**Hand-over note: lobby guide robot**

I visited an operator of clinics and office buildings. Their desks are overrun with "where do I find" questions. They want a reception guide robot with a touch screen: it drives up to a visitor, talks and listens, shows the answer and leads the way. It has no arms and carries nothing. We would build 1,500 a year.

What they need:

- It finds its own way among people in dry, heated lobbies, at 0.7 m/s or more.
- It turns on the spot within a 500 mm circle, stands no taller than 1,300 mm and weighs no more than 22 kg.
- The screen is at least 10 inches, with its middle 850 to 1,200 mm above the floor. Eyes 0.9 to 1.75 m high, 0.8 m in front of the glass, must see it within 20 degrees of square.
- A 10 N touch on the screen must not tip it over.
- Floors have 8 mm door sills and 1:12 ramps. It must stop and stay put on a ramp without power. Two lobbies have open stair heads, which it must not drive over.
- It works 8 hours away from the dock, at 40 W on average.
- Staff must be able to stop it at once while standing beside it, and to wheel it away when it is switched off.
- The battery can be changed without taking the body apart.
- No cables in sight.

It has to use our existing 24 V lithium dock, whose two sprung contacts stand 102 and 121 mm above the floor, and our charger with the 5.5 x 2.1 mm plug.

Works cost should stay near 2,500 euros. We build kiosks and small service machines. There is no money for press dies, and six people do all the assembly by hand.

The designer's answer:

**A tall thing on a small circle**

The hard part of this brief is a screen at about 1 m on a base that turns inside 500 mm and weighs little. I start with the wheels.

Two driven wheels on one axle line turn the robot on the spot. If I put that line 100 mm off the middle, with castors at one end only, a 430 mm round body sweeps 2 x (215 + 100) = 630 mm. So the axle goes through the centre and there are castors fore and aft, two at each end. The front pair swivels 114 mm ahead of the centre. The rear pair stands 138 mm behind it, because a finger on the screen pushes backward.

Six rigid wheels would leave a driven tyre hanging over the first dip. Sprung castors would let the tall body nod at every touch. So the castors are rigid and each drive wheel has its own trailing arm, pivoted 70 mm ahead of the axle. The spring presses with 19 N at 110 mm from the pivot, which is 30 N at the tyre. With the weight of the motor, wheel and arm, each tyre stands on the floor with about 51 N. It can drop 6 mm and rise 10 mm, onto rubber.

I take 18.5 kg. A 1:12 ramp pulls with 15 N. Accelerating at 0.5 m/s² adds 9 N, so each wheel needs 24 x 0.07 / 2 = 0.84 N m. The bought hub motors give 1.5 N m rated and 4.5 N m peak on 140 mm tyres, and 110 rpm makes 0.8 m/s. Inline gearmotors lose on room: between the battery's flank and the tyre there are 73 mm a side, and a 100 W motor with its gearbox is longer.

The sill is the peak load. Lifting the front castors, 22 N each on 50 mm wheels, over an 8 mm edge takes 2 x 22 x 1.08 = 48 N. Peak torque gives 129 N, and at a friction of 0.6 the tyres grip to at least 61 N. A drive wheel meets the edge 32.5 mm ahead of its axle, so only 37.5 mm behind its pivot. On a narrow strip it presses there with 51 x 70 / 37.5 = 95 N, and climbing takes 95 x 0.0325 = 3.1 N m. A peak of twice the rated torque, 3 N m, would fall just short and need a run at it, but visitors in a doorway can halt the robot right there. So the hub motors have a peak of three times the rated torque, and their drivers give the current for it. On a wide step the front castors already stand on top and unload the wheel; I estimate 2.1 N m. With the whole robot on one tyre, I estimate 280 N on the outer pivot bush, or 280 / (8 x 10) = 3.5 MPa.

Each motor has a spring-applied 1 N m brake. The pair holds 2 / 0.07 = 28.6 N, nearly twice the ramp's pull. A switch on the back opens the brakes from the battery with the main switch off, so that staff can wheel the robot away.

**Seeing all round**

A laser scanner on the head misses low obstacles. One in the front of the base is blind behind. I cut the robot at the waist and put the scanner in the gap, about 39 mm high at its narrowest. Four 14 mm steel posts carry the torso. They cast shadows of about 17 degrees each for the front pair and 9 degrees for the rear pair, sideways and backward, where nothing else looks for people. That stays open: the controller must turn and back only into floor that the scanner has just seen. One rear post also hides the only cable between base and torso, six wires in a 6.5 mm bore.

For stairs, a depth sensor behind a belly window sees the floor from 466 mm ahead of the centre. That is 364 mm ahead of the trailing front castors. A stop from 0.8 m/s at 1.2 m/s², with 0.1 s of delay, takes 347 mm. That is too close to a stair head, so the wheel drivers limit the top speed to 0.7 m/s, from which a stop takes 0.7² / (2 x 1.2) + 0.07 = 0.274 m. Six infrared sensors look straight down for backing and turning, which are held to 0.2 m/s. An ultrasonic pair low in front helps the scanner.

**The screen has to nod**

Seen from 0.8 m, eyes at 0.9 and 1.75 m lie about 50 degrees apart. A fixed screen covers 40 at most, and no height within the brief closes that gap. So the head tilts, from 10 degrees forward to 30 back. A panning neck would need another motor, bearing and encoder. The base already turns, so the cost aim strikes it out.

The head weighs about 1.3 kg. Even with all of it at the glass, 146 mm from the pivot, it needs 1.3 x 9.81 x 0.146 = 1.9 N m. A 1.05 N m worm gearmotor through 45:18 spur gears gives 2.6 N m before losses, and I rate it at 2.5. A plain gearmotor would draw holding current all day; the worm holds without any. A finger at the lower edge of the glass adds 1.0 N m, 2.9 in all. A slip clutch set to 4.4 N m carries that, yet gives way when someone wrenches the head, which limits what reaches the gears and the worm. The shaft is 8 mm stainless steel in two 608 bearings, with an absolute encoder at its end.

The pivot stands 77 mm behind the centre, so that the screen hangs over the base. A 30 x 30 x 3 mm aluminium tube, bent to an S, leads up to it. A 20 N push at the screen makes 14 N m at the lowest rivet nuts, where the holes weaken the tube most; I estimate 8 MPa.

**What 1,500 a year buys**

Visible shells are injection-moulded: ABS for base and torso, PC-ABS for the head, tinted polycarbonate for the lights. Thermoformed skins would need their bosses, hooks and laps glued on, and six people have no time for that. The base curls in above and below its widest line, so a one-piece ring could not leave a mould. It becomes two side shells, a front and a rear panel, and a top cap.

With no press dies, the frame is laser-cut plate, bent where needed and mostly tapped, which saves fitting loose nuts. The chassis and shelves are 4 mm steel, which keeps weight low down; the deck and stays are aluminium. Wheel carriers and pivot blocks are milled aluminium, because they need bores in line.

**Power, stopping and wires**

40 W for 8 hours is 320 Wh. A 24 V, 14 Ah pack holds 336 Wh. It stands in the middle of the chassis, behind a hatch underneath with four screws. Contact strips at the dock's heights, the charging socket and both switches share a recess in the rear panel.

The stop button stands behind the right shoulder, 0.78 m up. Its two contacts open a relay and a MOSFET in series. Either one cuts the wheel drivers and drops the brakes, which on the level stop the robot in 0.7² / (2 x 1.55) = 0.16 m plus their closing time.

Motor leads leave through the hollow axles and are tied to the battery bridge. The head's cable runs up the front of the tube and out along the tilt arm in a slack loop.

**Closing it up**

The chassis takes the wheel arms, then the shelves with their castors, then the boards. The deck follows with posts, scanner and top cap already on it. Each base shell slides in 2.5 mm low, is lifted so that its rim hooks behind the cap, and gets two or three screws from below. The torso plugs in above the waist, so the base is built and closed as a unit. Spine, tilt unit, torso shells, knuckle and head follow, and the battery goes in last.

**Against the hand-over note**

- Speed: met, 0.7 m/s. In curves tighter than 0.8 m radius the controller must slow it down, which the model doesn't show yet.
- Finding its way: to be tested, with the post shadows.
- Talking and listening: to be tested; the head has two loudspeakers and four microphones.
- Turning circle: met, 431 mm over the side lights. The wider stance must stay within 500.
- Height: met, 1,130 mm in the normal pose and about 1,158 with the head fully back.
- Mass: 18.5 kg estimated, to be weighed.
- Screen: met, 11 inches, its middle 956 to 1,055 mm up. The tallest eyes are 11 degrees off square.
- 10 N touch: met by calculation on a level floor. With the rear castors swung in and the body rocked back 3.5 degrees, its centre of mass is still 104 mm ahead of their contact line, so a push straight back at mid-glass tips it at 18.5 x 9.81 x 0.104 / 1.014 = 19 N; obliquely, at the top edge with the head back, I estimate 14 N. Facing up a 1:12 ramp, the centre of mass lies nearer that line by a twelfth of its height; the force there must be worked out for the wider stance. Castors can lift from about 5 N, so it may rock. Anyone leaning on it can push it over; that is the price of a light robot on a small base, and too high a one where children stand about. Standing safely among them is missed. All four castors must stand further out, sideways as well as fore and aft, with the drop sensors beyond them and more drop in the drive wheels, which would otherwise hang at the foot of a ramp; the stair and sill sums must then be redone. Even so, and even at the full 22 kg, it tips at less than 22 x 9.81 x 0.25 / 1.014 = 53 N, which a leaning adult exceeds, so push and pull tests from every side must show the force, and the operator must be told of it before release.
- Sills: to be tested. A start from rest against a narrow strip takes 3.1 of the motors' 4.5 N m, but also a friction of 32.5 / (70 - 8) = 0.52, close to the 0.6 I assume, so the tyres' grip must be tried there too.
- Ramp: holding is met by calculation, 28.6 N against 15 N. Stopping from 0.7 m/s downhill takes 0.7² / (2 x 0.73) = 0.34 m plus the brakes' closing time, to be tested.
- Stair heads: to be tested. The forward margin is 90 mm at 0.7 m/s; at 0.8 m/s it would be only 17 mm. Backing or turning at 0.2 m/s leaves 8 mm, as the drop sensors lead the wheels by 29 mm and a stop takes 21; the wider stance must give them more lead.
- 8 hours at 40 W: to be tested, with 4 per cent in hand after the 4 Wh that are kept back for wheeling it away. Ageing soon eats that, so the pack must grow to 7S5P, in a larger bay.
- Stop button: 0.16 m plus the brakes' closing time by calculation, to be tested. Wheeling away: met while the pack has charge. The robot must shut down with 4 Wh left, a cut-off still missing from the design; that charge holds both brakes open, at 2 x 0.17 x 24 = 8.2 W, for half an hour.
- Battery change: met, but the robot has to be laid down or lifted.
- Cables: met, none shows.
- Dock and charger: contact heights and plug met; charging to be tested.
- Works cost: not costed. Parts, moulds and assembly hours must be priced against the 2,500 euros before release, and the hours must show whether six people can build 1,500 a year. The missing pan joint and the die-free sheet parts serve it.

The model below still has the narrow stance and the 7S4P pack, and lacks the cut-off; all three hold up its release.

design.py (build123d, millimetres) builds the pieces and their assembly, and ends with product, the parts list, where each made piece names the folder of its shop programs. Its other words: bodies: what moves as one, the first standing still; joins: how the copies of a body hold; joints: a tree, each at 0 in the pose drawn; stops: copies that meet at the end of a range; couples: gears, screws, belts and cables; rolls: how it runs on the floor; springs: their two ends; order: each copy with the way it comes from, and how far; show: about six seconds of the product at work; along: threaded on before the wire is fixed; yearly: how many are made in a year; spec: the ratings, loads, sizes and flows of such a product; drives: what moves each axis; harnesses: wires and cables with their ends, holds and runs, cut to length. Part 1 of 4:

FILE: design.py
"""Reception guide robot: a round drive base, a torso on posts over a laser scanner, and a tilting screen.

Pieces are laid out in the robot's own frame, in which it faces -x and its left side is -y; STANCE turns it to face -y in the product's frame."""

import math
from functools import cache

from build123d import *


WALL, THIN_WALL, SEAM, DRAFT, RIB_DRAFT, LEAD_IN = 3, 2.5, 0.5, 1, 0.55, 0.4
CLEAR = {2.5: 2.9, 3: 3.4, 4: 4.5, 5: 5.5, 6: 6.6}  # ISO 273 medium
BOSS_D, PILOT_D = 6.4, 2.4  # for thread-forming screws 2.9
WELL_D, WELL_WALL = 6.6, 2  # screw wells
DOWEL, DOWEL_FIT = 4, 4.1  # ISO 2338 m6, pressed into one piece and a slip fit in the other
PCB, STANDOFF = 1.6, 10

# Base shell: three tangent arcs (radius, sweep) from the widest line
BASE_R, BASE_WAIST = 215, 126
BASE_SHOULDER, BASE_CROWN, BASE_BELLY = (86, 58), (170, 19.5), (144, 49)
PANEL_HALF, PANEL_DRAFT = 51, 3  # the seams open out from this half width at the centre
TAB_W, TAB_T, TAB_WASHER = 18, 3, (12, 1)
SIDE_TABS, PANEL_TABS = [(97, -123), (135, -78), (135, 78)], [(155, -20), (155, 20)]  # (out, across)
HOOK_R, HOOK_T, HOOK_TOP, HOOK_LIFT, HOOK_PLAY, LEDGE_RISE = 110, 2, 223.5, 2.5, 0.7, 0.3  # a shell slides in low and is lifted, so that its rim hooks behind the cap's rib
LAP_ZS, LAP_W, LAP_T, LAP_PLAY = (50, 132), 6, 1.6, 0.25  # the panels' flanges behind the side shells
ARCH_X, ARCH_Y, ARCH_Z, ARCH_CORNER, DROP_WINDOW = 120, 31, 50, 8, (14, 22, 3)  # the skirt is cut away for the rear castors and drop sensors
CAP_R, CAP_RIM_Z, CAP_TOP, CAP_DISH_R, CAP_DISH_Z = 126, 223.5, 228, 102, 223
CAP_SCREWS = [(x, y) for x in (-54, 54) for y in (-60, 60)]
LIGHT_Z, LIGHT_SPAN, LIGHT_H, LIGHT_BAND, LIGHT_SUNK, LIGHT_PROUD = 104, 146, 80, 9, 1.2, 0.6
LED_X, PIPE_D = 66, 5
LED_BOARD, LED_BOARD_Y, LED_SCREW = (30, 40), 176, 14
SADDLE, SADDLE_FLOOR, SADDLE_AT = (15, 10, 7), 2, (135, 148, BASE_WAIST)  # it holds the light's lead well behind the tyre
STRIP_W, STRIP_T, STRIP_FLOOR, STRIP_BACKING = 5, 1.4, 2.8, 1.8  # LED strip in a channel behind the oval
STRIP_LEAD, STRIP_HOLE = (10, LIGHT_Z + (LIGHT_H - LIGHT_BAND) / 2), 4
SONAR_Z, SONAR_PITCH, SONAR_D = 82, 26, 16
SONAR_X, SONAR_SCREW = 193, 31
PORT_X, PORT_Z, PORT_W, PORT_H = 204, 124, 80, 64  # recess for contacts, switch and socket
CONTACT, CONTACT_ZS, CONTACT_SCREW, CONTACT_SINK = (66, 13, 3), (102, 121), 22, 6.72  # ISO 10642 M3 heads
CONTACT_SCREWS = [(y, z) for z in CONTACT_ZS for y in (-CONTACT_SCREW, CONTACT_SCREW)]
SWITCH_AT, JACK_AT, RELEASE_AT = ((y, 141) for y in (-25, 0, 25))

# Chassis
PLATE = 4
CHASSIS_R, CHASSIS_Z = 172, 30
CHASSIS_TOP = CHASSIS_Z + PLATE
SPACER, HEX_FLATS, HEX_STUD, HEX_THREAD = 35, 10, 10, 12  # male-female standoffs M5
SHELF_Z = CHASSIS_TOP + SPACER
SHELF_TOP = SHELF_Z + PLATE
SHELF_IN, FRONT_SHELF_OUT, REAR_SHELF_OUT, SHELF_HALF, SHELF_CORNER, SHELF_EAR = 72, 158, 170, 101, 14, (9, 34)
PILLAR_X, PILLAR_Y = 94, 94
PROPS = [(-126, 0), (144, 0)]
DECK_Z, DECK_R, DECK_T, DECK_WINDOW_R = 193, 150, 5, 118
DECK_TOP = DECK_Z + DECK_T
FRONT_DROPS = [(155, 180), (156, 230), (156, 130)]  # (radius, angle): on the chassis, they look down inside the shells' lower lip
REAR_DROPS = [(182, 0), (182, -45), (182, 45)]  # on ears of the rear shelf, they look down through the skirt
DROP_SCREW, DROP_FLANGE, DROP_HOLE = 11, 2.5, 9

# Battery bay: the pack goes in from below, behind a hatch
BATTERY, BATTERY_SOCKET, SOCKET_Z = (116, 78, 86), (8, 14, 15), 12
PAD, PAD_CORNER, PAD_SQUEEZE = (100, 60, 4), 5, 1.3
BATTERY_Z = CHASSIS_Z + PAD[2] - PAD_SQUEEZE
BAY, BAY_NOTCH = (BATTERY[0] + 4, BATTERY[1] + 4), (12, 24)
HATCH, HATCH_CORNER, HATCH_SCREWS = (150, 92, 2), 15, (67, 24)
FINGER_X, FINGER_Y, FINGER_W = BATTERY[0] / 2 + 1, 25, 22  # the shelves hold the pack fore and aft
TRIM_L, TRIM_LEG, TRIM_WALL = FINGER_W, 4.5, 0.8
BRIDGE_T, BRIDGE_R, BRIDGE_L, BRIDGE_HALF, BRIDGE_FOOT, BRIDGE_SCREWS = 2, 2, 124, BATTERY[1] / 2 + 1, 61, (54, 53)
BRIDGE_TOP = BATTERY_Z + BATTERY[2] + PAD[2] - PAD_SQUEEZE + BRIDGE_T
BRIDGE_H = BRIDGE_TOP - CHASSIS_TOP
TIE_MOUNT, TIE_MOUNT_XS, TIE_MOUNT_Z = (19, 4.5), (40, -40), 108

# Drive wheels: each is clamped in a carrier, a sprung arm that trails from a pivot rod of its own, so that either tyre follows the floor
# by itself. Thrust presses the tyres down by 0.6 of itself, for grip on a sill
WHEEL_D, WHEEL_W, WHEEL_Y, WHEEL_SLOT = 140, 40, 132, (138, 46, 14)
AXLE_Z, AXLE_D, AXLE_FLATS, BRAKE = WHEEL_D / 2, 14, 12, (56, 14)
AXLE_SLOT = (AXLE_D + 0.1, AXLE_FLATS - 0.25)
ROD_X, ROD_Z, ROD_D, ROD_BORE, ROD_PIN = -70, 44, 8, 8.05, (3, 16)
ROD_L = 54  # it stands out of its block at both ends, where it is gripped to line up the pin's hole
CARRIER_W, CARRIER_Y, CARRIER_NOSE, CARRIER_TAIL, CARRIER_FILLET = 24, 85, 8, 124, 6.5
TOWER_L, TOWER_TOP = 46, AXLE_Z - AXLE_FLATS / 2 + AXLE_SLOT[1] - ROD_Z
CAP_SCREW, CAP_T, CARRIER_THREAD = (14, 6), 4, (14, 18)
DROOP, BUMP = 5, 8.3  # the wheel drops 6 and rises 10, onto rubber at both ends
BLOCK, BLOCK_SLOT, BLOCK_PIN_HOLE = (40, 45, 30), (26.6, 25), 6
BLOCK_SCREW_XS, BLOCK_DOWEL_X, BLOCK_CHEEK_Y, BLOCK_THREAD, BLOCK_DOWEL_IN = (9, 27), 18, 18, (9, 12), 8
BUSH, BUSH_FLANGE = (8.06, 10, 10), (15, 1)  # ISO 3547 flanged bush 8 x 10, in a seat of 10 H7
SPRING_WIRE, SPRING_D, SPRING_COILS, SPRING_FREE = 1.6, 20, 8, 56  # 19 N as fitted: with its own weight each tyre presses the floor with 51 N
SPRING_X, SPRING_POCKET, SPRING_HOLE = 40, (20.5, 2), 10
GUIDE_X, GUIDE, GUIDE_THREAD = SPRING_X - 1, (6, 60), (5, 9.5)  # shoulder screw, in the middle of the hole's swing
SPRING_WASHER, BUMP_STOP, DROOP_STOP = (22, 6.6, 2), (14, GUIDE[0], 25), (20, GUIDE[0], 2)
SPRING_Z, SPRING_TOP = ROD_Z + CARRIER_NOSE - SPRING_POCKET[1], CHASSIS_TOP + GUIDE[1] - SPRING_WASHER[2]
SPRING_L = SPRING_TOP - SPRING_Z

# Castors: four rigid ones carry the body. The front pair swivels just inside the shells' lower lip; the rear pair, which takes
# a push on the screen, stands further out, in arches of the skirt. x and half the track
FRONT_CASTOR, REAR_CASTOR = (-114, 50), (138, 66)
CASTOR_D, CASTOR_TRAIL, CASTOR_HOLES, CASTOR_ROOM = 50, 12, 34, 40
CASTOR_AXLE, CASTOR_CROWN = (CASTOR_TRAIL, CASTOR_D / 2), 10.95

# Scanner gap
POST_X, POST_Y, POST_D = 28, 44, 14
POST_THREAD, POST_HOLE, POST_END, POST_BORE, POST_MOUTH = 10, 10.4, 15, 6.5, 0.6  # M10 x 1
POST_FLATS, POST_FLAT_W, POST_FLAT_Z = 12, 10, 11  # for a spanner, under the top cap
LIDAR_X, LIDAR_D, LIDAR_TOP, LIDAR_FOOT, LIDAR_CORNER, LIDAR_PROUD = -46, 48, 262, 50, 3, 3
LIDAR_HOLES = 36
FOOT_Z, FOOT_T, FOOT_RIM, HEEL_X = 272, 5, 9, 100
FOOT_TOP = FOOT_Z + FOOT_T

# Torso: control rows of its skin. z, x of the nose, of the side crease and of the back, half width,
# fullness at the nose and at the crease, share of the flat flank, rise of the section toward the back
TORSO = [
    (266, -73, 80, 126, 76, 0.92, 0.78, 0.5, 0),
    (294, -64, 75, 125, 76, 0.88, 0.75, 0.6, 0),
    (330, -50, 62, 121, 76, 0.80, 0.66, 0.7, 0),
    (365, -38, 46, 113, 78, 0.72, 0.60, 0.8, 0),
    (396, -33, 31, 104, 83, 0.62, 0.54, 0.9, 0),
    (440, -55, 8, 91, 95, 0.55, 0.50, 1, 0),
    (506, -85, -28, 76, 118, 0.52, 0.48, 1, 0),
    (562, -108, -56, 70, 138, 0.50, 0.46, 1, 0),
    (613, -131, -75, 76, 155, 0.50, 0.44, 1, 0),
    (658, -156, -83, 92, 167, 0.48, 0.40, 1, 0),
    (698, -143, -73, 112, 171, 0.46, 0.40, 1, 0),
    (728, -128, -50, 130, 171, 0.46, 0.42, 0.9, 0),
    (747, -114, -22, 140, 168, 0.44, 0.42, 0.8, 0),
    (760, -90, 8, 145, 162, 0.40, 0.42, 0.7, 0),
    (770, -58, 36, 149, 153, 0.38, 0.40, 0.5, 0),
    (780, -20, 60, 152, 136, 0.36, 0.38, 0.3, 0),
    (792, 24, 86, 155, 108, 0.38, 0.38, 0.2, 0),
    (809, 64, 108, 158, 77, 0.42, 0.42, 0.1, 0),
    (834, 92, 126, 161, 53, 0.48, 0.48, 0, 0),
    (862, 103, 132, 162, 39, 0.55, 0.55, 0, 0.1),
    (890, 100, 127, 155, 35, 0.55, 0.55, 0, 0.3),
    (920, 87, 113, 139, 35, 0.55, 0.55, 0, 0.45),
    (953, 70, 95, 120, 35, 0.55, 0.55, 0, 0.49),
]
TORSO_DRAFT, HEM_RISE = 3, 3
REBATE, TONGUE = [(1.25, 0), (1.65, 3.3)], [(1.4, -0.3), (1.85, 2.8), (2.9, 2.7)]  # lap joint of the front and back rims: (depth under the skin, distance ahead)
REBATE_MOUTH = 5  # its width on the inside of the wall
TORSO_BOSS_D, TORSO_PILOT_D, TORSO_WELL_D, TORSO_HOLE, GUSSET_T, GUSSET_FLARE = 9, 3.3, 9, 5, 1.5, 30  # for screws 4.2 and M4
NECK_SCREWS = [(96, y, 808) for y in (-34, 34)]  # they draw the two shells together
FOLD_DEPTH, FOLD_TOP, FOLD_FROM, FOLD_TO, FOLD_WIDTH = 6, 440, 0.94, 0.22, 0.022  # the fold that sweeps from the belly to the heel
CHEST_AT, CHEST_UP, CHEST_D, CHEST_CONE = (-145, 0, 711), 22, 92, 24
RING_D, BUTTON_D, RING_SEAT = 66, 50, 25
CHEST_BOARD, CHEST_BOARD_BACK, CHEST_SCREW = (60, 60), 13, 16
ELECTRODE = (14, 12)  # foam, squeezed by a quarter
BELLY_AT, BELLY_DOWN, BELLY_OVAL, BELLY_T = (-85.2, 0, 507), 23, (26, 42), 1
RANGER, RANGER_LENS, RANGER_HOLES, RANGER_STANDOFF = (28, 20), (10, 8, 4.2), [(-10, -5), (10, -5)], 8
GASKET_T, GASKET_SET, GASKET_CORNER, GASKET_HOLE, GASKET_HOLES = 0.5, 0.3, 1, 2.5, [(-2, 0), (2, 0)]  # it parts the emitter from the receiver
SEAT_W, SEAT_T, SEAT_R, SEAT_TIP, SEAT_BEND, SEAT_FLANGE, SEAT_SCREW = 34, 2, 2, 2, -16, 22, (10, 14)  # the depth sensor's bracket
STOP_AT, STOP_LEAN, STOP_HOLE = (160, 48, 778), 25, (16.2, 15.1)  # cut-out of a 16 mm button with two flats
POD_D, POD_ROOT, POD_ROOT_AT = 36, (48, 72), (105, 761)  # the button's pod stands out behind the right shoulder blade

# Spine and stays
SPINE, SPINE_WALL, SPINE_CORNER, SPINE_X = 30, 3, 2, 10
SPINE_FLANGE, SPINE_FLANGE_SCREW = (72, 64, 5), (27, 23)
SPINE_Z = FOOT_TOP  # the tube goes right through its flange
SPINE_FEEDS, SPINE_BEND, SPINE_R = (247, 202, 66), 27, 120
SPINE_TOP_X = SPINE_X + SPINE_FEEDS[1] * math.sin(math.radians(SPINE_BEND)) + 2 * SPINE_R * (1 - math.cos(math.radians(SPINE_BEND)))
NECK_BOLTS, NECK_DOWELS, SPINE_DOWEL_L = (834, 858), (820, 872), 40
STAY_T, STAY_R, STAY_H, STAY_TIP, STAY_Y, STAY_PITCH = 4, 4, 24, 7, (50, 30), 14
STAY_DOWEL_Z, STAY_CROSS = 20, (18, 54, 4)
RIVET_NUTS, RIVET_SUNK = {4: (6, 8.5, 9), 5: (7, 10, 10)}, 0.1  # hole, length as set and countersunk head, which lies just under the tube's face
SPINE_CHAMFER = 1  # leads the tilt unit's fork on
STAYS = HEM_STAY, WAIST_STAY, CHEST_STAY = (-12, 100, 320), (-36, 70, 470), (-114, 71, 634)  # x of the front and rear flange, z
TORSO_BOARD, TORSO_BOARD_X = (92, 64), -36
STAY_PAD = (TORSO_BOARD[0] + 6, TORSO_BOARD[1] + 6, 6)

# Knuckle
PIVOT, BALL_R, NECK_LEAN, NECK_END, NECK_HOLE, NECK_HOLE_BACK = (77, 0, 990), 58, 26, 40, (28.9, 35.7), 0.3
KNUCKLE_FLOOR, KNUCKLE_RING_D, KNUCKLE_CAP_D, KNUCKLE_CROWN = 38.5, 84, 74, 1.8
KNUCKLE_EYE, KNUCKLE_SCREW_R, KNUCKLE_SCREWS, RING_WEB, HOOK_W = 42, 31, (60, 240), 1.5, 14
EYE_DEPTH, EYE_WALL, BARB = 5.5, 1.5, 0.6
BARB_ROOM = 0.2  # the barb's ledge passes the eye's end by this, and a chamfer at its root bears on the eye's edge
ARM_SLOT = (17, 30)  # half width, half angle
GATE_POCKET, GATE_POCKET_X = (4, 7, 0.6), 1.5 - KNUCKLE_RING_D / 2  # under the front of the ring, for its gate

# Tilt drive
CHEEK_R, CHEEK_T, CHEEK_TAIL = 36, 5, 28
FORK = SPINE + 0.4  # between the cheeks: it passes the largest tube, 30.25
CHEEK_OUT = FORK / 2 + CHEEK_T
BEARING, BEARING_FLANGE = (8, 22, 7), 1.5  # F608
BEARING_SEAT = BEARING[1] - 0.01  # M7
BEARING_OUT = FORK / 2 - BEARING_FLANGE + BEARING[2]
MODULE, WHEEL_TEETH, PINION_TEETH, GEAR_W, BACKLASH = 1, 45, 18, 5, 0.06
GEAR_CENTRES = MODULE * (WHEEL_TEETH + PINION_TEETH) / 2
MOTOR_HOLES, MOTOR_SHAFT, MOTOR_END = [(u, v) for u in (-6, 24) for v in (-9, 9)], 6, 67
DOWEL_D, DOWEL_R, DOWELS = 6, 29, (5, 124, 216)  # their shoulders space the cheeks; the last two wear rubber sleeves and stop the arm just past its range
BUFFER = (10, DOWEL_D, SPINE - 1)
FLANGE_Z, FLANGE_D, FLANGE_T, LINING_T, SHAFT_ENDS, MAGNET, MAGNET_SEAT = 21, 24, 2, 1, (-23.5, 39), (6, 2.5), 2
GEAR_Z = FLANGE_Z + FLANGE_T + LINING_T
CLUTCH_Z = GEAR_Z + GEAR_W + LINING_T
CLUTCH_T, CLUTCH_BORE, CLUTCH_PIN = 3, 8.4, (2, 14)
DISC_SPRING, DISC_SET = (20, 8.2), 1.3  # squeezed to this height it presses with about 850 N, and the clutch slips at 4.4 N m; the nut sets it
PINION_HUB, GEAR_BORE, SHAFT_SPACER_BORE, LINING_BORE = (14, 6), 8.05, 8.1, 8.2
PINION_SCREW, PINION_SCREW_Z = 4, GEAR_W + 2.6
ARM_T, ARM_H, ARM_HUB, ARM_FOOT, ARM_EYE = 12, 14, 22, 56, (92, 20)
ARM_SCREWS, ARM_THREAD, CROSS_PIN = (-21, 0, 21), (9, 12), (3, 20)
ENCODER_BOARD, ENCODER_SCREW, ENCODER_STANDOFF = (44, 26), 17.5, 12

# Head: sizes along its own axis are measured forward from the pivot
HEAD_LEAN = 13
TILT_FORWARD, TILT_BACK = 10, 30  # from upright
HEAD_W, HEAD_H, HEAD_CORNER, HEAD_FACE, BEZEL_DEPTH = 292, 222, 12, 146, 12
BEZEL_T, BEZEL_BOSS = 3.5, 132
GLASS, GLASS_DROP, GLASS_CORNER = (274, 182, 1.5), 9, 6
LCD, DISPLAY_SOCKET = (248, 166, 4), (36, 70)
COLLAR_R, COLLAR_AT, FUNNEL = 48, 39.5, (101, 48)  # the funnel is an arc (radius, sweep)
PILLOW = [(0, 0, 5), (8, 2, 24), (17, 9, 50), (25.5, 26, 72)]  # (depth, inset, lean) of the rear cover's sections
HEAD_SCREWS = [(x, y) for x in (-131, 131) for y in (-86, 0, 86)]
HEAD_CARRIER, HEAD_CARRIER_AT, HEAD_CARRIER_SCREWS, CARRIER_WINDOW = (150, 150, 3), 119, (68, 68), (34, 38, 32, 44)
SPEAKER_X, SPEAKER_SCREW, VENT_Y = 99, 24, 62
CAMERA_Y, LENS_D, MICS = 96, 6, (-75, -40, 40, 75)
CAMERA_SCREWS = [(-58, CAMERA_Y), (58, CAMERA_Y)]
TABLET, TABLET_Y, TABLET_STANDOFF = (120, 64), -34, 8

# Boards in the base: (length, width), middle
POWER_BOARD, POWER_AT, POWER_SCREW = (82, 150), (115, 0), (36.5, 57)
MOTION_BOARD, MOTION_AT = (76, 84), (-113, -45)
COMPUTER, COMPUTER_AT, COMPUTER_PITCH, COMPUTER_EDGE = (56, 85), (-114, 43), (49, 58), 3.5  # Raspberry Pi format: the holes start 3.5 from the end without sockets
DRIVER_BOARD, DRIVER_X = (60, 76), 31
BOARD_EDGE, BOARD_HOLE = 4.5, 3.2


def polar(r, angle):
    return (r * math.cos(math.radians(angle)), r * math.sin(math.radians(angle)))


def slope(angle):
    return math.tan(math.radians(angle))


def four(x, y, middle=(0, 0)):
    return [(middle[0] + i * x, middle[1] + j * y) for i in (-1, 1) for j in (-1, 1)]


def plan_of(place, points):
    """(x, y) of points that are given in a part, once it is in its place."""
    return [tuple((place * Pos(at)).position)[:2] for at in points]


def board_holes(size, middle=(0, 0)):
    return four(size[0] / 2 - BOARD_EDGE, size[1] / 2 - BOARD_EDGE, middle)


def facing(at, way):
    """The plane at a point whose normal is that way."""
    return Plane(origin=at, z_dir=way, x_dir=(0, 1, 0) if abs(way[0]) > 0.5 else (1, 0, 0))


UP, DOWN, AHEAD, ASTERN, LEFT, RIGHT = (0, 0, 1), (0, 0, -1), (-1, 0, 0), (1, 0, 0), (0, -1, 0), (0, 1, 0)
SIDES = (-1, 1)  # left, right
ON = (Align.CENTER, Align.CENTER, Align.MIN)
UNDER = (Align.CENTER, Align.CENTER, Align.MAX)
CHEST = facing(CHEST_AT, (-1, 0, slope(CHEST_UP)))
BELLY = facing(BELLY_AT, (-1, 0, -slope(BELLY_DOWN)))
RANGER_PLANE = BELLY.offset(-BELLY_T - GASKET_SET - RANGER_LENS[2] - PCB)
SEAT = RANGER_PLANE.offset(-RANGER_STANDOFF)  # y runs down the window
SEAT_FOOT = Pos(0, SEAT_BEND, SEAT_T / 2) * Rot(BELLY_DOWN, 0, 0)  # in the bracket: the lower end of its upright flange, at the bend
SEAT_HOLES = [SEAT_FOOT * Pos(side * SEAT_SCREW[0], -SEAT_SCREW[1], SEAT_T / 2) for side in SIDES]
SEAT_BOSSES = [tuple((SEAT.location * at).position) for at in SEAT_HOLES]
STOP = facing(STOP_AT, (1, 0, slope(STOP_LEAN)))
HEAD = Plane(origin=PIVOT, z_dir=(-1, 0, slope(HEAD_LEAN)), x_dir=LEFT)  # x to the robot's left, y up the screen, z out of the glass
KNUCKLE = Plane(origin=PIVOT, z_dir=LEFT, x_dir=ASTERN)  # x to the rear, y up, z to the robot's left
MOTOR_AT = Rot(0, 0, NECK_LEAN - 90) * Pos(GEAR_CENTRES, 0)  # in the knuckle's plane; its x runs down the neck


def taper(plane, d, length, draft=0.5):
    """A drafted round that starts on the plane at diameter d and widens along its normal."""
    return Solid.make_cone(d / 2, d / 2 + length * slope(draft), length, plane)


def pilot(plane, depth, d=PILOT_D):
    """The cored hole of a screw boss whose end face is the plane."""
    return taper(plane, d, depth, -0.5)


def stepped(steps, edge=0.5):
    """(r, z) points up the outside of a turned piece from (diameter, from, to) steps, with both ends chamfered."""
    points = [(d / 2, z) for d, *ends in steps for z in ends]
    (r0, z0), (r1, z1) = points[0], points[-1]
    return [(r0 - edge, z0), (r0, z0 + edge), *points[1:-1], (r1, z1 - edge), (r1 - edge, z1)]


def half_section(outside, bore=0):
    """The sketch that a round piece is revolved from."""
    with BuildSketch(Plane.XZ) as section:
        Polygon((bore / 2, outside[0][1]), *outside, (bore / 2, outside[-1][1]), align=None)
    return section.sketch


# ---------------------------------------------------------------- torso skin


def bezier(points, t):
    n = len(points) - 1
    return [sum(math.comb(n, k) * t**k * (1 - t) ** (n - k) * p[i] for k, p in enumerate(points)) for i in (0, 1)]


@cache
def torso_row(s):
    """The sizes at row number s, on a fair curve (a cubic B-spline) along the control rows."""
    past = lambda end, inner: [2 * a - b for a, b in zip(end, inner)]
    rows = [past(TORSO[0], TORSO[1]), *TORSO, past(TORSO[-1], TORSO[-2])]
    k = min(max(int(s), 0), len(TORSO) - 2)
    t = s - k
    weights = ((1 - t) ** 3, 3 * t**3 - 6 * t * t + 4, -3 * t**3 + 3 * t * t + 3 * t + 1, t**3)
    return [sum(w * v for w, v in zip(weights, column)) / 6 for column in zip(*rows[k : k + 4])]


def torso_skin(side, s, across):
    """A point on the front (side -1) or back (1) skin; across runs from -1 at the left crease to 1 at the right."""
    z, nose, crease, back, half, full_nose, full_crease, flank, rise = torso_row(s)
    t, lean = abs(across), slope(TORSO_DRAFT)
    if side < 0:
        handle = full_crease * (crease - nose)
        x, y = bezier([(nose, 0), (nose, full_nose * half), (crease - handle, half - handle * lean), (crease, half)], t)
        up = min((z - TORSO[0][0]) / (FOLD_TOP - TORSO[0][0]), 1)
        ahead = (1 - math.tanh((t - FOLD_FROM - (FOLD_TO - FOLD_FROM) * up * up) / FOLD_WIDTH)) / 2
        y -= FOLD_DEPTH * (1 - up * up) ** 2 * ahead * math.sin(y / half * math.pi / 2)
    else:
        deep = (back - crease) / half
        oval = bezier([(1, 0), (1, 0.55), (0.55, 1 - 0.55 * deep * lean), (0, 1)], t)
        flat = bezier([(1, 0), (1, 0.35), (0.85, 1 - 0.5 * deep), (0.7, 1 - 0.33 * deep), (0.35, 1 - 0.24 * deep), (0.12, 1 - 0.12 * deep * lean), (0, 1)], t)
        u, v = (a + (b - a) * flank for a, b in zip(oval, flat))
        x, y = crease + (back - crease) * u, half * v
    hem = slope(HEM_RISE) * side * max(1 - s / 3, 0) ** 3
    return Vector(x + side * SEAM / 2, math.copysign(y, across), z + (rise + hem) * (x - crease))


def torso_end(side, top):
    """The plane of a shell's neck or hem, looking out of it."""
    left, middle, right = (torso_skin(side, top * (len(TORSO) - 1), t) for t in (-1, 0, 1))
    return Plane(origin=(left + right) / 2, x_dir=RIGHT, z_dir=(middle - left).cross(right - left) * side * (1 if top else -1))


def torso_point(side, s, across, depth):
    """The point so deep under the skin, square to it."""
    point, step = torso_skin(side, s, across), 1e-4
    along = torso_skin(side, s + step, across) - torso_skin(side, s - step, across)
    inward = along.cross(torso_skin(side, s, across + step) - torso_skin(side, s, across - step)).normalized() * side * depth
    if s in (0, len(TORSO) - 1):
        end = torso_end(side, s > 0).z_dir
        inward -= along * (inward.dot(end) / along.dot(end))
    return point + inward


def torso_curve(side, s, depth, reach=1.0):
    count = 36 if side < 0 else 18
    return Edge.make_spline([torso_point(side, s, reach * k / count, depth) for k in range(-count, count + 1)], parameters=list(range(2 * count + 1)))


def torso_stations(side):
    """Row numbers of the loft's sections: closer along the fold."""
    return [k + i / n for k in range(len(TORSO) - 1) for n in [6 if side < 0 and k < 5 else 3] for i in range(n)] + [len(TORSO) - 1]


def lines(*points):
    return [Edge.make_line(a, b) for a, b in zip(points, points[1:])]


def torso_reach(side, s, short):
    """How far across a section runs if it stops so far short of the crease."""
    return 1 - short * 0.01 / (torso_skin(side, s, 1) - torso_skin(side, s, 0.99)).length


def torso_section(side, s):
    """Through a shell's wall: the front's rims have a rebate, the back's a tongue that lies in it."""
    left, middle, right = (torso_skin(side, s, t) for t in (-1, 0, 1))
    ahead = ((left + right) / 2 - middle).normalized() * side
    profile, short = (REBATE, REBATE_MOUTH) if side < 0 else (TONGUE, 0)
    rim = lambda across: [torso_point(side, s, across, depth) + ahead * far for depth, far in profile]
    skin, inside = torso_curve(side, s, 0), torso_curve(side, s, WALL, -torso_reach(side, s, short))
    return Wire([skin, *lines(skin @ 1, *rim(1), inside @ 0), inside, *lines(inside @ 1, *rim(-1)[::-1], skin @ 0)])


@cache
def torso_wall(side):
    """A bare half shell."""
    return Solid.make_loft([torso_section(side, s) for s in torso_stations(side)])


def torso_room(side, first=0, last=len(TORSO)):
    """What lies within the middle of a shell's wall, between two row numbers."""
    curves = [torso_curve(side, s, WALL / 2) for s in torso_stations(side) if first <= s <= last]
    return Solid.make_loft([Wire([curve, *lines(curve @ 1, curve @ 0)]) for curve in curves])


def under_skin(side, y, z, depth):
    """x of the torso's wall, so deep under the skin, at y and z."""
    s, across = min(range(1, len(TORSO) - 1), key=lambda k: abs(TORSO[k][0] - z)) + 0.1, 0.2
    for _ in range(60):
        point = torso_point(side, s, across, depth)
        s, across = s + (z - point.Z) / 60, across + (y - point.Y) / 350
    return point.X


def stay_screws(side):
    """Where a torso shell is screwed to the stays and the spine."""
    places = [(stay[side > 0], y, stay[2]) for stay in STAYS for y in (-STAY_Y[side > 0], STAY_Y[side > 0])]
    return places + [(SPINE_TOP_X + SPINE / 2, 0, sum(NECK_BOLTS) / 2)] if side > 0 else places


def ribbed_boss(at, length=45):
    """A screw boss with a gusset above and below, before it is trimmed to the front shell's wall."""
    seat = facing(at, AHEAD)
    with BuildPart() as boss:
        for far in (2, length - 1):
            with BuildSketch(seat.offset(far)):
                Rectangle(GUSSET_T + 2 * far * slope(RIB_DRAFT), TORSO_BOSS_D + 2 * far * slope(GUSSET_FLARE))
        loft()
        add(taper(seat, TORSO_BOSS_D, length))
    return boss.part


def make_torso_front():
    with BuildPart() as button_pad:
        add(taper(CHEST.reverse(), CHEST_D, 32, CHEST_CONE))
        fillet(button_pad.edges().filter_by(GeomType.CIRCLE).sort_by(SortBy.RADIUS)[0], 2 * WALL)
    with BuildPart() as pad_room:
        add(taper(CHEST.reverse().offset(WALL), CHEST_D - 2 * WALL * slope(45 - CHEST_CONE / 2), 40, CHEST_CONE))
        fillet(pad_room.edges().filter_by(GeomType.CIRCLE).sort_by(SortBy.RADIUS)[0], WALL)
    with BuildPart() as shell:
        add(torso_wall(-1))
        add(button_pad.part - torso_room(-1, 7, 16))
        add(pad_room.part, mode=Mode.SUBTRACT)
        add(taper(CHEST.reverse().offset(-1), RING_D + 2 * slope(RING_SEAT), WALL + 2, -RING_SEAT), mode=Mode.SUBTRACT)
        for depth in (-BELLY_T, 2 * BELLY_T):
            with BuildSketch(BELLY.offset(depth)):
                Ellipse(*(size / 2 + 0.1 + (depth + BELLY_T) * slope(BELLY_DOWN + 3) for size in BELLY_OVAL))
        loft(mode=Mode.SUBTRACT)
        with BuildSketch(facing((BELLY_AT[0] + 15, 0, BELLY_AT[2]), AHEAD)):
            Ellipse(BELLY_OVAL[0] / 2 - 4, BELLY_OVAL[1] / 2 - 6)  # the ranger looks through here
        extrude(amount=30, mode=Mode.SUBTRACT)
        add(torso_room(-1, 0, 11) & Part([ribbed_boss(at) for at in stay_screws(-1)]))
        for seats, d in ((SEAT_BOSSES, BOSS_D), (NECK_SCREWS, TORSO_BOSS_D)):
            add([taper(facing(at, AHEAD), d, at[0] - under_skin(-1, *at[1:], WALL / 2) + 12).split(wall_plane(-1, *at[1:])) for at in seats])
        for seats, d in ((SEAT_BOSSES, PILOT_D), (stay_screws(-1) + NECK_SCREWS, TORSO_PILOT_D)):
            add([pilot(facing(at, AHEAD), at[0] - under_skin(-1, *at[1:], WALL) - 1, d) for at in seats], mode=Mode.SUBTRACT)
    return shell.part


def wall_plane(side, y, z):
    """The plane in the middle of the torso's wall at y and z, looking inward."""
    a, b, c = (Vector(under_skin(side, v, w, WALL / 2), v, w) for v, w in ((y, z), (y + 1, z), (y, z + 1)))
    return Plane(origin=a, z_dir=(c - a).cross(b - a) * side)


def stop_pod(depth):
    """The stop button's pod as a solid, so deep under its skin."""
    with BuildPart() as pod:
        with BuildSketch(facing((POD_ROOT_AT[0], STOP_AT[1], POD_ROOT_AT[1]), ASTERN)):
            Ellipse(POD_ROOT[1] / 2 - 1.1 * depth, POD_ROOT[0] / 2 - depth, rotation=90)
        with BuildSketch(STOP.offset(-depth)):
            add(Circle(POD_D / 2 - depth, mode=Mode.PRIVATE), rotation=90)
        loft()
        fillet(pod.faces().sort_by(Axis.X)[-1].edges(), WALL + 1 - depth)
    return pod.part


def make_torso_back():
    wells = [facing(at, ASTERN) for at in stay_screws(1) + NECK_SCREWS]
    outside = TORSO_WELL_D + 2 * WELL_WALL
    with BuildPart() as shell:
        add([taper(facing(at, ASTERN), outside, 70, DRAFT) for at in stay_screws(1)])
        add(torso_room(1), mode=Mode.INTERSECT)
        add([taper(facing(at, ASTERN), outside, 70, DRAFT).split(wall_plane(1, *at[1:])) for at in NECK_SCREWS])
        add(torso_wall(1))
        add([taper(seat.offset(WELL_WALL), TORSO_WELL_D, 70, DRAFT) for seat in wells], mode=Mode.SUBTRACT)
        add([taper(seat, TORSO_HOLE, WELL_WALL) for seat in wells], mode=Mode.SUBTRACT)
        add(stop_pod(0) - torso_room(1, 9, 18))
        add(stop_pod(WALL), mode=Mode.SUBTRACT)
        with BuildSketch(STOP):
            Circle(STOP_HOLE[0] / 2)
            Rectangle(STOP_HOLE[1], POD_D, mode=Mode.INTERSECT)
        extrude(amount=-WALL, mode=Mode.SUBTRACT)
    return shell.part


def make_chest_ring():
    """Light guide round the chest button; it carries the button and the chest board."""
    seat = RING_D / 2 - 0.05
    bosses = [facing((x, 0, -CHEST_BOARD_BACK), UP) for x in (-CHEST_SCREW, CHEST_SCREW)]
    with BuildPart() as ring:
        with BuildSketch(Plane.XZ):
            Polygon((0, -4), (seat - 4 * slope(RING_SEAT), -4), (seat, 0), (seat - 0.1, 0.8), (BUTTON_D / 2 + 0.6, 0.8), (BUTTON_D / 2 + 0.45, -2), (0, -2), align=None)
        revolve(axis=Axis.Z)
        with BuildSketch(Plane.XZ):
            with Locations((BUTTON_D / 2 + 3.2, -4)):
                Trapezoid(3, 2.4, 80, align=(Align.CENTER, Align.MIN))  # the lamps shine into this groove
        revolve(axis=Axis.Z, mode=Mode.SUBTRACT)
        add([taper(boss, BOSS_D, CHEST_BOARD_BACK - 4) for boss in bosses])
        add([pilot(boss, CHEST_BOARD_BACK - 4) for boss in bosses], mode=Mode.SUBTRACT)
    return ring.part


def crowned(d, z, edge, crown):
    """Half the section of a disc with a flat back at z and a domed face."""
    with BuildSketch(Plane.XZ) as section:
        with BuildLine():
            Polyline((0, z + edge + crown), (0, z), (d / 2, z), (d / 2 - 0.1, z + edge))
            TangentArc((0, z + edge + crown), (d / 2 - 0.1, z + edge), tangent=(1, 0))
        make_face()
    return section.sketch


def make_chest_touch_cap():
    with BuildPart() as button:
        revolve(crowned(BUTTON_D, -2, 2.4, 1.2), Axis.Z)
    return button.part


def make_belly_window():
    with BuildPart() as window:
        with BuildSketch():
            Ellipse(BELLY_OVAL[0] / 2, BELLY_OVAL[1] / 2)
        extrude(amount=BELLY_T)
    return window.part


def make_sensor_bracket():
    """Leans the depth sensor with the belly window."""
    with BuildPart() as bracket:
        with BuildSketch(Plane.YZ):
            add(folded([(SEAT_TIP, SEAT_T / 2), *(tuple((SEAT_FOOT * Pos(0, y)).position)[1:] for y in (0, -SEAT_FLANGE))], SEAT_T, SEAT_R))
        extrude(amount=SEAT_W / 2, both=True)
        extrude(circles({CLINCH_HOLE: RANGER_HOLES}), SEAT_T, mode=Mode.SUBTRACT)
        with Locations(SEAT_HOLES):
            Hole(CLEAR[3] / 2, SEAT_T)
    return bracket.part


def make_lens_gasket():
    with BuildPart() as gasket:
        with BuildSketch():
            RectangleRounded(*RANGER_LENS[:2], GASKET_CORNER)
            add(circles({GASKET_HOLE: GASKET_HOLES}), mode=Mode.SUBTRACT)
        extrude(amount=GASKET_T)
    return gasket.part


# ---------------------------------------------------------------- base shells


def base_layer(outer, inner=None):
    """The base's skin between two depths under it, or all that lies within the one."""
    with BuildPart() as layer:
        with BuildSketch(Plane.YZ):
            with BuildLine():
                ends = []
                for depth in (outer, inner)[: 2 - (inner is None)]:
                    shoulder = JernArc((BASE_R - depth, BASE_WAIST), (0, 1), BASE_SHOULDER[0] - depth, BASE_SHOULDER[1])
                    crown = JernArc(shoulder @ 1, shoulder % 1, BASE_CROWN[0] - depth, BASE_CROWN[1])
                    belly = JernArc(shoulder @ 0, (0, -1), BASE_BELLY[0] - depth, -BASE_BELLY[1])
                    ends.append((crown @ 1, belly @ 1))
                if inner is None:
                    Polyline(crown @ 1, (0, (crown @ 1).Y), (0, (belly @ 1).Y), belly @ 1)
                else:
                    for a, b in zip(*ends):
                        Line(a, b)
            make_face()
        revolve(axis=Axis.Z)
    return layer.part


def seam_y(x):
    return PANEL_HALF + abs(x) * slope(PANEL_DRAFT)


def base_top(depth):
    """(r, z) where the crown ends, so deep under the skin."""
    centre = Vector(BASE_R - BASE_SHOULDER[0], BASE_WAIST) + Vector(polar(BASE_SHOULDER[0] - BASE_CROWN[0], BASE_SHOULDER[1]))
    return tuple(centre + Vector(polar(BASE_CROWN[0] - depth, BASE_SHOULDER[1] + BASE_CROWN[1])))[:2]


def base_sector(out, outline, tabs, rib):
    """A part of the base's wall that faces out, with tabs under the chassis, two ribs round the deck's edge and a rim that hooks into the top cap; tabs and rib are (out, across)."""
    level = Plane(origin=(0, 0, CHASSIS_Z), x_dir=out, z_dir=UP)
    upright = lambda far, z: facing(Vector(out) * far + Vector(0, 0, z), out)
    top, under, notch = base_top(0), base_top(WALL), (DECK_R + SEAM, DECK_TOP + HOOK_LIFT + LAP_PLAY)
    with BuildPart() as sector:
        for far, across in tabs:
            tip, edge = far - TAB_WASHER[0] / 2 - 1, math.sqrt(CHASSIS_R**2 - (abs(across) - TAB_W / 2) ** 2)
            high, low = CHASSIS_Z - (edge - tip) * slope(RIB_DRAFT), CHASSIS_Z - TAB_T + 0.1
            with BuildSketch(upright(tip, (high + low) / 2)):
                with Locations((across, 0)):
                    Rectangle(TAB_W, high - low)
            extrude(amount=50, taper=-RIB_DRAFT)
        with BuildSketch(level):
            with Locations(tabs):
                Circle(CLEAR[4] / 2)
        extrude(amount=-2 * TAB_T, mode=Mode.SUBTRACT)
        with BuildSketch(upright(rib[0], DECK_Z + 15)):
            with Locations((-rib[1], 0), (rib[1], 0)):
                Rectangle(1.3, 36)
        extrude(amount=64, taper=-0.5)
        with BuildSketch(Plane.XZ):
            Polygon((0, BASE_WAIST), (notch[0], BASE_WAIST), notch, (0, notch[1] + DECK_R * slope(DRAFT)), align=None)
        revolve(axis=Axis.Z, mode=Mode.SUBTRACT)
        add(base_layer(WALL / 2), mode=Mode.INTERSECT)
        add(base_layer(0, WALL))
        with BuildSketch(Plane.YZ):
            rim = [(HOOK_R, HOOK_TOP - LEAD_IN), (HOOK_R - LEAD_IN, HOOK_TOP), (HOOK_R - HOOK_T, HOOK_TOP)]
            Polygon(top, (HOOK_R, top[1] + LEDGE_RISE), *rim, (HOOK_R - HOOK_T, under[1] + 2 * LEDGE_RISE), under, align=None)
        revolve(axis=Axis.Z)
        with BuildSketch():
            Polygon(*outline, align=None)
        extrude(amount=CAP_TOP, dir=UP, mode=Mode.INTERSECT)
    return sector.part


def seam_bands(way, start, end, outer, inner, grow=0):
    """The base's skin between two depths along both seams of a panel, from start to end past the seam."""
    far, low, high, draft = way * (BASE_R + 5), LAP_ZS[0] - grow, LAP_ZS[1] + grow, BASE_R * slope(PANEL_DRAFT)
    with BuildPart() as bands:
        with BuildSketch():
            Polygon(*((x, seam_y(x) + past) for x, past in ((0, start), (far, start), (far, end), (0, end))), align=None)
        extrude(amount=CAP_TOP, dir=UP)
        mirror(about=Plane.XZ)
        with BuildSketch(Plane.XZ):
            Polygon((0, low + draft), (far, low), (far, high), (0, high - draft), align=None)
        extrude(amount=BASE_R, both=True, mode=Mode.INTERSECT)
        add(base_layer(outer, inner), mode=Mode.INTERSECT)
    return bands.part


def base_panel(way):
    far, face = way * (BASE_R + 5), WALL + LAP_PLAY
    with BuildPart() as panel:
        add(seam_bands(way, -WALL, LAP_W, WALL / 2, face + LAP_T))
        add(seam_bands(way, -SEAM / 2, LAP_W + 1, 0, face, 1), mode=Mode.SUBTRACT)
        add(base_sector((way, 0, 0), [(x, side * (seam_y(x) - SEAM / 2)) for x, side in ((0, -1), (far, -1), (far, 1), (0, 1))], PANEL_TABS, (126, 34)))
    return panel.part


def base_wall(across, z, depth):
    """How far out the base's wall lies, so deep under the skin, at that height and distance from the middle."""
    radius = (BASE_SHOULDER if z > BASE_WAIST else BASE_BELLY)[0]
    return math.sqrt((BASE_R - radius + math.sqrt((radius - depth) ** 2 - (z - BASE_WAIST) ** 2)) ** 2 - across**2)


def light_band(play, outer, inner):
    """The oval band of the side light between two depths."""
    with BuildPart() as band:
        with BuildSketch(facing((0, 0, LIGHT_Z), LEFT)):
            SlotCenterToCenter(LIGHT_SPAN, LIGHT_H + play)
            SlotCenterToCenter(LIGHT_SPAN, LIGHT_H - 2 * LIGHT_BAND - play, mode=Mode.SUBTRACT)
        extrude(amount=BASE_R + 5)
        add(base_layer(outer, inner), mode=Mode.INTERSECT)
    return band.part


def make_left_side_shell():
    far = BASE_R + 5
    outline = [(-far, -far), (far, -far), *((x, -seam_y(x) - SEAM / 2) for x in (far, 0, -far))]
    with BuildPart() as shell:
        add(base_sector(LEFT, outline, SIDE_TABS, (122, 46)))
        add(light_band(3 * SEAM, WALL / 2, STRIP_FLOOR + STRIP_BACKING))
        add(light_band(2 * SEAM, -1, LIGHT_SUNK), mode=Mode.SUBTRACT)
        add(light_band(STRIP_W + 0.6 - LIGHT_BAND, 0, STRIP_FLOOR), mode=Mode.SUBTRACT)
        with BuildSketch(facing((0, -LED_BOARD_Y, 0), LEFT)):
            add(circles({PIPE_D + 0.1: [(LED_X, LIGHT_Z)], STRIP_HOLE: [STRIP_LEAD]}))
        extrude(amount=40, mode=Mode.SUBTRACT)
        for x, out, z in ((LED_X, LED_BOARD_Y, LIGHT_Z - LED_SCREW), (LED_X, LED_BOARD_Y, LIGHT_Z + LED_SCREW), SADDLE_AT):
            boss, length = facing((x, -out, z), LEFT), base_wall(x, z, WALL) - out
            add(taper(boss, BOSS_D, length + 6) & base_layer(WALL / 2))
            add(pilot(boss, length - 1), mode=Mode.SUBTRACT)
        with BuildSketch(facing((ARCH_X, -base_wall(ARCH_X, ARCH_Z, 0), ARCH_Z), LEFT)):
            RectangleRounded(BASE_R, ARCH_Z, ARCH_CORNER, align=(Align.MIN, Align.MAX))
        extrude(amount=-ARCH_X, taper=-DRAFT, mode=Mode.SUBTRACT)
    return shell.part


def make_right_side_shell():
    with BuildPart() as shell:
        mirror(make_left_side_shell(), Plane.XZ)
    return shell.part


def make_side_light_guide():
    """Opal, so that it spreads the light of the strip behind it."""
    return light_band(0, -LIGHT_PROUD, LIGHT_SUNK - 0.1)


def make_front_panel():
    with BuildPart() as panel:
        add(base_panel(-1))
        add([taper(facing((-SONAR_X, y * SONAR_PITCH / 2, SONAR_Z), AHEAD), SONAR_D + 0.3, 25, DRAFT) for y in (-1, 1)], mode=Mode.SUBTRACT)
        for y in (-SONAR_SCREW, SONAR_SCREW):
            boss, length = facing((-SONAR_X, y, SONAR_Z), AHEAD), base_wall(y, SONAR_Z, WALL) - SONAR_X
            add(taper(boss, BOSS_D, length + 5) & base_layer(WALL / 2))
            add(pilot(boss, length - 0.5), mode=Mode.SUBTRACT)
    return panel.part


def port_recess(grow):
    with BuildPart() as recess:
        with BuildSketch(facing((PORT_X - grow, 0, PORT_Z), ASTERN)):
            RectangleRounded(PORT_W + 2 * grow, PORT_H + 2 * grow, 6 + grow)
        extrude(amount=20, taper=-3)
    return recess.part


def make_rear_panel():
    with BuildPart() as panel:
        add(port_recess(WALL))
        add(base_layer(WALL / 2), mode=Mode.INTERSECT)
        add(base_panel(1))
        add(port_recess(0), mode=Mode.SUBTRACT)
        with BuildSketch(Plane.YZ.offset(PORT_X)):
            with Locations(SWITCH_AT, RELEASE_AT):
                Rectangle(19.2, 12.9)  # KCD1 rocker cut-out
            with Locations(JACK_AT):
                Circle(4.1)  # M8 panel socket 5.5 x 2.1
            with Locations(CONTACT_SCREWS):
                Circle(CLEAR[3] / 2)
        extrude(amount=-WALL, mode=Mode.SUBTRACT)
        with BuildSketch(facing((base_wall(0, ARCH_Z, 0), 0, ARCH_Z), ASTERN)):
            RectangleRounded(*DROP_WINDOW, align=(Align.CENTER, Align.MAX))
            with Locations([(side * (ARCH_Y + PANEL_HALF / 2), 0) for side in SIDES]):
                RectangleRounded(PANEL_HALF, ARCH_Z, ARCH_CORNER, align=(Align.CENTER, Align.MAX))
        extrude(amount=-PANEL_HALF, taper=-DRAFT, mode=Mode.SUBTRACT)
    return panel.part


def cap_face(depth):
    """(r, z) corners of the top cap's face, so deep under it, from the middle to the rim."""
    return [(0, CAP_DISH_Z - depth), (CAP_DISH_R - 12, CAP_DISH_Z - depth), (CAP_DISH_R, CAP_TOP - depth), (CAP_R - (THIN_WALL - depth) * slope(3), CAP_RIM_Z - depth)]

def make_top_cap():
    with BuildPart() as cap:
        with BuildSketch(Plane.XZ) as section:
            Polygon(*cap_face(THIN_WALL), *cap_face(0)[::-1], align=None)
            fillet(section.vertices().filter_by_position(Axis.X, 1, CAP_DISH_R + 1), 15)
            with Locations((HOOK_R + HOOK_PLAY + 0.9, HOOK_TOP - HOOK_LIFT + LAP_PLAY + 2)):
                Trapezoid(1.8, 4, 88, rotation=180)  # the shells hook behind this rib
        revolve(axis=Axis.Z)
        with BuildSketch(Plane.XY.offset(DECK_TOP)):
            with Locations((LIDAR_X, 0)):
                RectangleRounded(LIDAR_FOOT + 2, LIDAR_FOOT + 2, LIDAR_CORNER + 1)
            with Locations(four(POST_X, POST_Y)):
                Circle(POST_D / 2 + 0.5)
        extrude(amount=40, mode=Mode.SUBTRACT)
        bosses, length = [facing((x, y, DECK_TOP), UP) for x, y in CAP_SCREWS], CAP_DISH_Z - THIN_WALL - DECK_TOP
        add([taper(boss, BOSS_D, length + 1) for boss in bosses])
        add([pilot(boss, length) for boss in bosses], mode=Mode.SUBTRACT)
    return cap.part


# ---------------------------------------------------------------- frame of the base

PILLARS, POSTS = four(PILLAR_X, PILLAR_Y), four(POST_X, POST_Y)
CASTORS = [(x, side * y) for x, y in (FRONT_CASTOR, REAR_CASTOR) for side in SIDES]
CASTOR_SCREWS = [at for middle in CASTORS for at in four(CASTOR_HOLES / 2, CASTOR_HOLES / 2, middle)]
DROP_SENSORS = [Location((*polar(r, angle), z), angle + 90) for drops, z in ((FRONT_DROPS, CHASSIS_TOP), (REAR_DROPS, SHELF_TOP)) for r, angle in drops]
DROP_SCREWS = [at for sensor in DROP_SENSORS for at in plan_of(sensor, [(-DROP_SCREW, 0), (DROP_SCREW, 0)])]
BLOCKS = [Pos(ROD_X, side * CARRIER_Y, CHASSIS_TOP) for side in SIDES]
BLOCK_TAPS, BLOCK_PINS = ([(x, side * BLOCK_CHEEK_Y) for x in xs for side in SIDES] for xs in (BLOCK_SCREW_XS, [BLOCK_DOWEL_X]))
BLOCK_SCREWS, BLOCK_DOWELS = ([at for block in BLOCKS for at in plan_of(block, places)] for places in (BLOCK_TAPS, BLOCK_PINS))
AXLES, GUIDES = ([(x, side * CARRIER_Y) for side in SIDES] for x in (0, GUIDE_X))
AXLE_SCREWS = [at for middle in AXLES for at in four(*CAP_SCREW, middle)]
TAB_SCREWS = [(way * out, y) for way in (-1, 1) for out, y in PANEL_TABS] + [(x, side * out) for side in SIDES for out, x in SIDE_TABS]

# Threads that are tapped after cutting: {size: places}
CHASSIS_TAPS = {
    5: PILLARS + PROPS + GUIDES,
    4: TAB_SCREWS + four(*BRIDGE_SCREWS) + four(*HATCH_SCREWS),
    3: DROP_SCREWS[:6],
}
FRONT_SHELF_TAPS = {4: [(-x, -y) for x, y in CASTOR_SCREWS[:8]]}
REAR_SHELF_TAPS = {4: CASTOR_SCREWS[8:], 3: DROP_SCREWS[6:]}
POWER_HOLES = four(*POWER_SCREW, POWER_AT)
MOTION_HOLES = board_holes(MOTION_BOARD, MOTION_AT)
COMPUTER_HOLES = four(COMPUTER_PITCH[0] / 2, COMPUTER_PITCH[1] / 2, (0, COMPUTER_EDGE + (COMPUTER_PITCH[1] - COMPUTER[1]) / 2))
COMPUTER_SCREWS = plan_of(Pos(COMPUTER_AT), COMPUTER_HOLES)
DRIVER_HOLES = [at for x in (-DRIVER_X, DRIVER_X) for at in board_holes(DRIVER_BOARD, (x, 0))]
CLINCH_HOLE = 4.2  # self-clinching standoffs M2.5 and M3


def circles(holes):
    """A sketch of holes from {diameter: places}."""
    with BuildSketch() as sketch:
        for d, places in holes.items():
            with Locations(places):
                Circle(d / 2)
    return sketch.sketch


def folded(points, thickness, radius):
    """The section of a sheet that is bent along a line through the middle of its thickness."""
    with BuildSketch() as section:
        with BuildLine():
            middle = FilletPolyline(*points, radius=radius + thickness / 2)
        trace(middle.edges(), thickness)
    return section.sketch


def make_chassis_plate():
    with BuildPart() as plate:
        with BuildSketch() as outline:
            Circle(CHASSIS_R)
            add(circles({2 * CASTOR_ROOM: CASTORS[2:]}), mode=Mode.SUBTRACT)
            fillet(outline.vertices().filter_by(lambda v: abs(v.Y) > 1), 3)
            with Locations((0, -WHEEL_Y), (0, WHEEL_Y)):
                RectangleRounded(*WHEEL_SLOT, mode=Mode.SUBTRACT)
            RectangleRounded(*BAY, 5, mode=Mode.SUBTRACT)
            with Locations((BAY[0] / 2, 0)):
                RectangleRounded(2 * BAY_NOTCH[0], BAY_NOTCH[1], 4, mode=Mode.SUBTRACT)
            add(circles({2 * CASTOR_ROOM: CASTORS[:2], CLEAR[4]: BLOCK_SCREWS, DOWEL_FIT: BLOCK_DOWELS, DROP_HOLE: [polar(*at) for at in FRONT_DROPS], **CHASSIS_TAPS}), mode=Mode.SUBTRACT)
        extrude(amount=PLATE)
    return plate.part


def make_battery_hatch():
    with BuildPart() as hatch:
        with BuildSketch() as outline:
            Rectangle(*HATCH[:2])
            chamfer(outline.vertices(), HATCH_CORNER)
            fillet(outline.vertices(), 4)
            add(circles({CLEAR[4]: four(*HATCH_SCREWS)}), mode=Mode.SUBTRACT)
        extrude(amount=HATCH[2])
    return hatch.part


def shelf(out, prop, holes, drops=()):
    """A shelf that has two castors under it, boards on top, two fingers toward the battery, and an ear for each drop sensor."""
    with BuildPart() as plate:
        with BuildSketch() as outline:
            half = [(SHELF_IN, SHELF_HALF), (out - SHELF_CORNER, SHELF_HALF), (out, SHELF_HALF - SHELF_CORNER)]
            Polygon(*((x, -y) for x, y in half), *half[::-1], align=None)
            fillet(outline.vertices(), 4)
            for r, angle in drops:
                with Locations(Location(polar(r + SHELF_EAR[0], angle), angle)):
                    RectangleRounded(2 * SHELF_EAR[1] + 6, SHELF_EAR[1], 4, align=(Align.MAX, Align.CENTER))
            with Locations((SHELF_IN, -FINGER_Y), (SHELF_IN, FINGER_Y)):
                RectangleRounded(2 * (SHELF_IN - FINGER_X), FINGER_W, 1)
            add(circles({CLEAR[5]: [*PILLARS[2:], (abs(prop[0]), 0)], **holes}), mode=Mode.SUBTRACT)
        extrude(amount=PLATE)
    return plate.part


def make_rear_shelf():
    return shelf(REAR_SHELF_OUT, PROPS[1], {CLINCH_HOLE: POWER_HOLES, DROP_HOLE: [polar(*at) for at in REAR_DROPS], **REAR_SHELF_TAPS}, REAR_DROPS)


def make_front_shelf():
    return shelf(FRONT_SHELF_OUT, PROPS[0], {CLINCH_HOLE: [(-x, -y) for x, y in MOTION_HOLES + COMPUTER_SCREWS], **FRONT_SHELF_TAPS})


def make_deck():
    with BuildPart() as deck:
        with BuildSketch():
            Circle(DECK_R)
            lidar = four(LIDAR_HOLES / 2, LIDAR_HOLES / 2, (LIDAR_X, 0))
            add(circles({CLEAR[5]: PILLARS, POST_HOLE: POSTS, CLEAR[3]: CAP_SCREWS + lidar, 24: [(LIDAR_X, 0)]}), mode=Mode.SUBTRACT)
            with PolarLocations(DECK_WINDOW_R, 4):
                SlotOverall(80, 30, rotation=90, mode=Mode.SUBTRACT)
        extrude(amount=DECK_T)
    return deck.part


POST_L = FOOT_Z - DECK_TOP
POST_OUTSIDE = stepped([(POST_THREAD, -POST_END, 0), (POST_D, 0, POST_L), (POST_THREAD, POST_L, POST_L + POST_END)], 0.7)


def sleeve(outside, bore):
    with BuildPart() as piece:
        revolve(half_section(outside, bore), Axis.Z)
    return piece.part


def washer(outside, bore, thickness):
    with BuildPart() as piece:
        with BuildSketch():
            Circle(outside / 2)
            Circle(bore / 2, mode=Mode.SUBTRACT)
        extrude(amount=thickness)
    return piece.part


def make_gap_post():
    """Hollow, so that the trunk casts no shadow on the scanner; its mouths are chamfered for the trunk's braid."""
    with BuildPart() as post:
        revolve(half_section(POST_OUTSIDE, POST_BORE), Axis.Z)
        chamfer(post.edges().filter_by(GeomType.CIRCLE).group_by(SortBy.RADIUS)[0], POST_MOUTH)
        with Locations([(0, side * (POST_FLATS + POST_D) / 2, POST_FLAT_Z) for side in SIDES]):
            Box(POST_D, POST_D, POST_FLAT_W, mode=Mode.SUBTRACT)
    return post.part


def make_wheel_spring():
    """The room that the coil takes at its fitted length."""
    return washer(SPRING_D, SPRING_D - 2 * SPRING_WIRE, SPRING_L)


def make_wheel_carrier():
    """Its x runs back from the pivot rod and its y up; its underside lies flat on the droop stop when the wheel hangs."""
    axle, seat, chin = -ROD_X, SPRING_X - ROD_X, polar(CARRIER_NOSE, DROOP - 90)
    front, back = axle - TOWER_L / 2, axle + TOWER_L / 2
    with BuildPart() as carrier:
        with BuildSketch() as outline:
            with BuildLine():
                heel = (CARRIER_TAIL, chin[1] + (CARRIER_TAIL - chin[0]) * slope(DROOP))
                Polyline(chin, heel, (CARRIER_TAIL, CARRIER_NOSE), (back, CARRIER_NOSE), (back, TOWER_TOP), (front, TOWER_TOP), (front, CARRIER_NOSE), (0, CARRIER_NOSE))
                CenterArc((0, 0), CARRIER_NOSE, 90, 180 + DROOP)
            make_face()
            fillet(outline.vertices().filter_by_position(Axis.X, front, back).group_by(Axis.Y)[0], CARRIER_FILLET)
            Circle(ROD_BORE / 2, mode=Mode.SUBTRACT)
        extrude(amount=CARRIER_W / 2, both=True)
        Cylinder(ROD_PIN[0] / 2, ROD_PIN[1] + 2, rotation=(90, 0, 0), mode=Mode.SUBTRACT)
        with Locations(facing((axle, TOWER_TOP, 0), LEFT)):
            Box(AXLE_SLOT[0], CARRIER_W, AXLE_SLOT[1], align=ON, mode=Mode.SUBTRACT)  # the axle stands 0.25 proud, so the cap squeezes it
            with Locations(four(*CAP_SCREW)):
                Cylinder(3, CARRIER_THREAD[0], align=ON, mode=Mode.SUBTRACT)
                Cylinder(2.5, CARRIER_THREAD[1], align=ON, mode=Mode.SUBTRACT)
        with Locations(facing((seat, CARRIER_NOSE, 0), LEFT)):
            Cylinder(SPRING_POCKET[0] / 2, SPRING_POCKET[1], align=ON, mode=Mode.SUBTRACT)
            Cylinder(SPRING_HOLE / 2, CARRIER_NOSE, align=ON, mode=Mode.SUBTRACT)
    return carrier.part
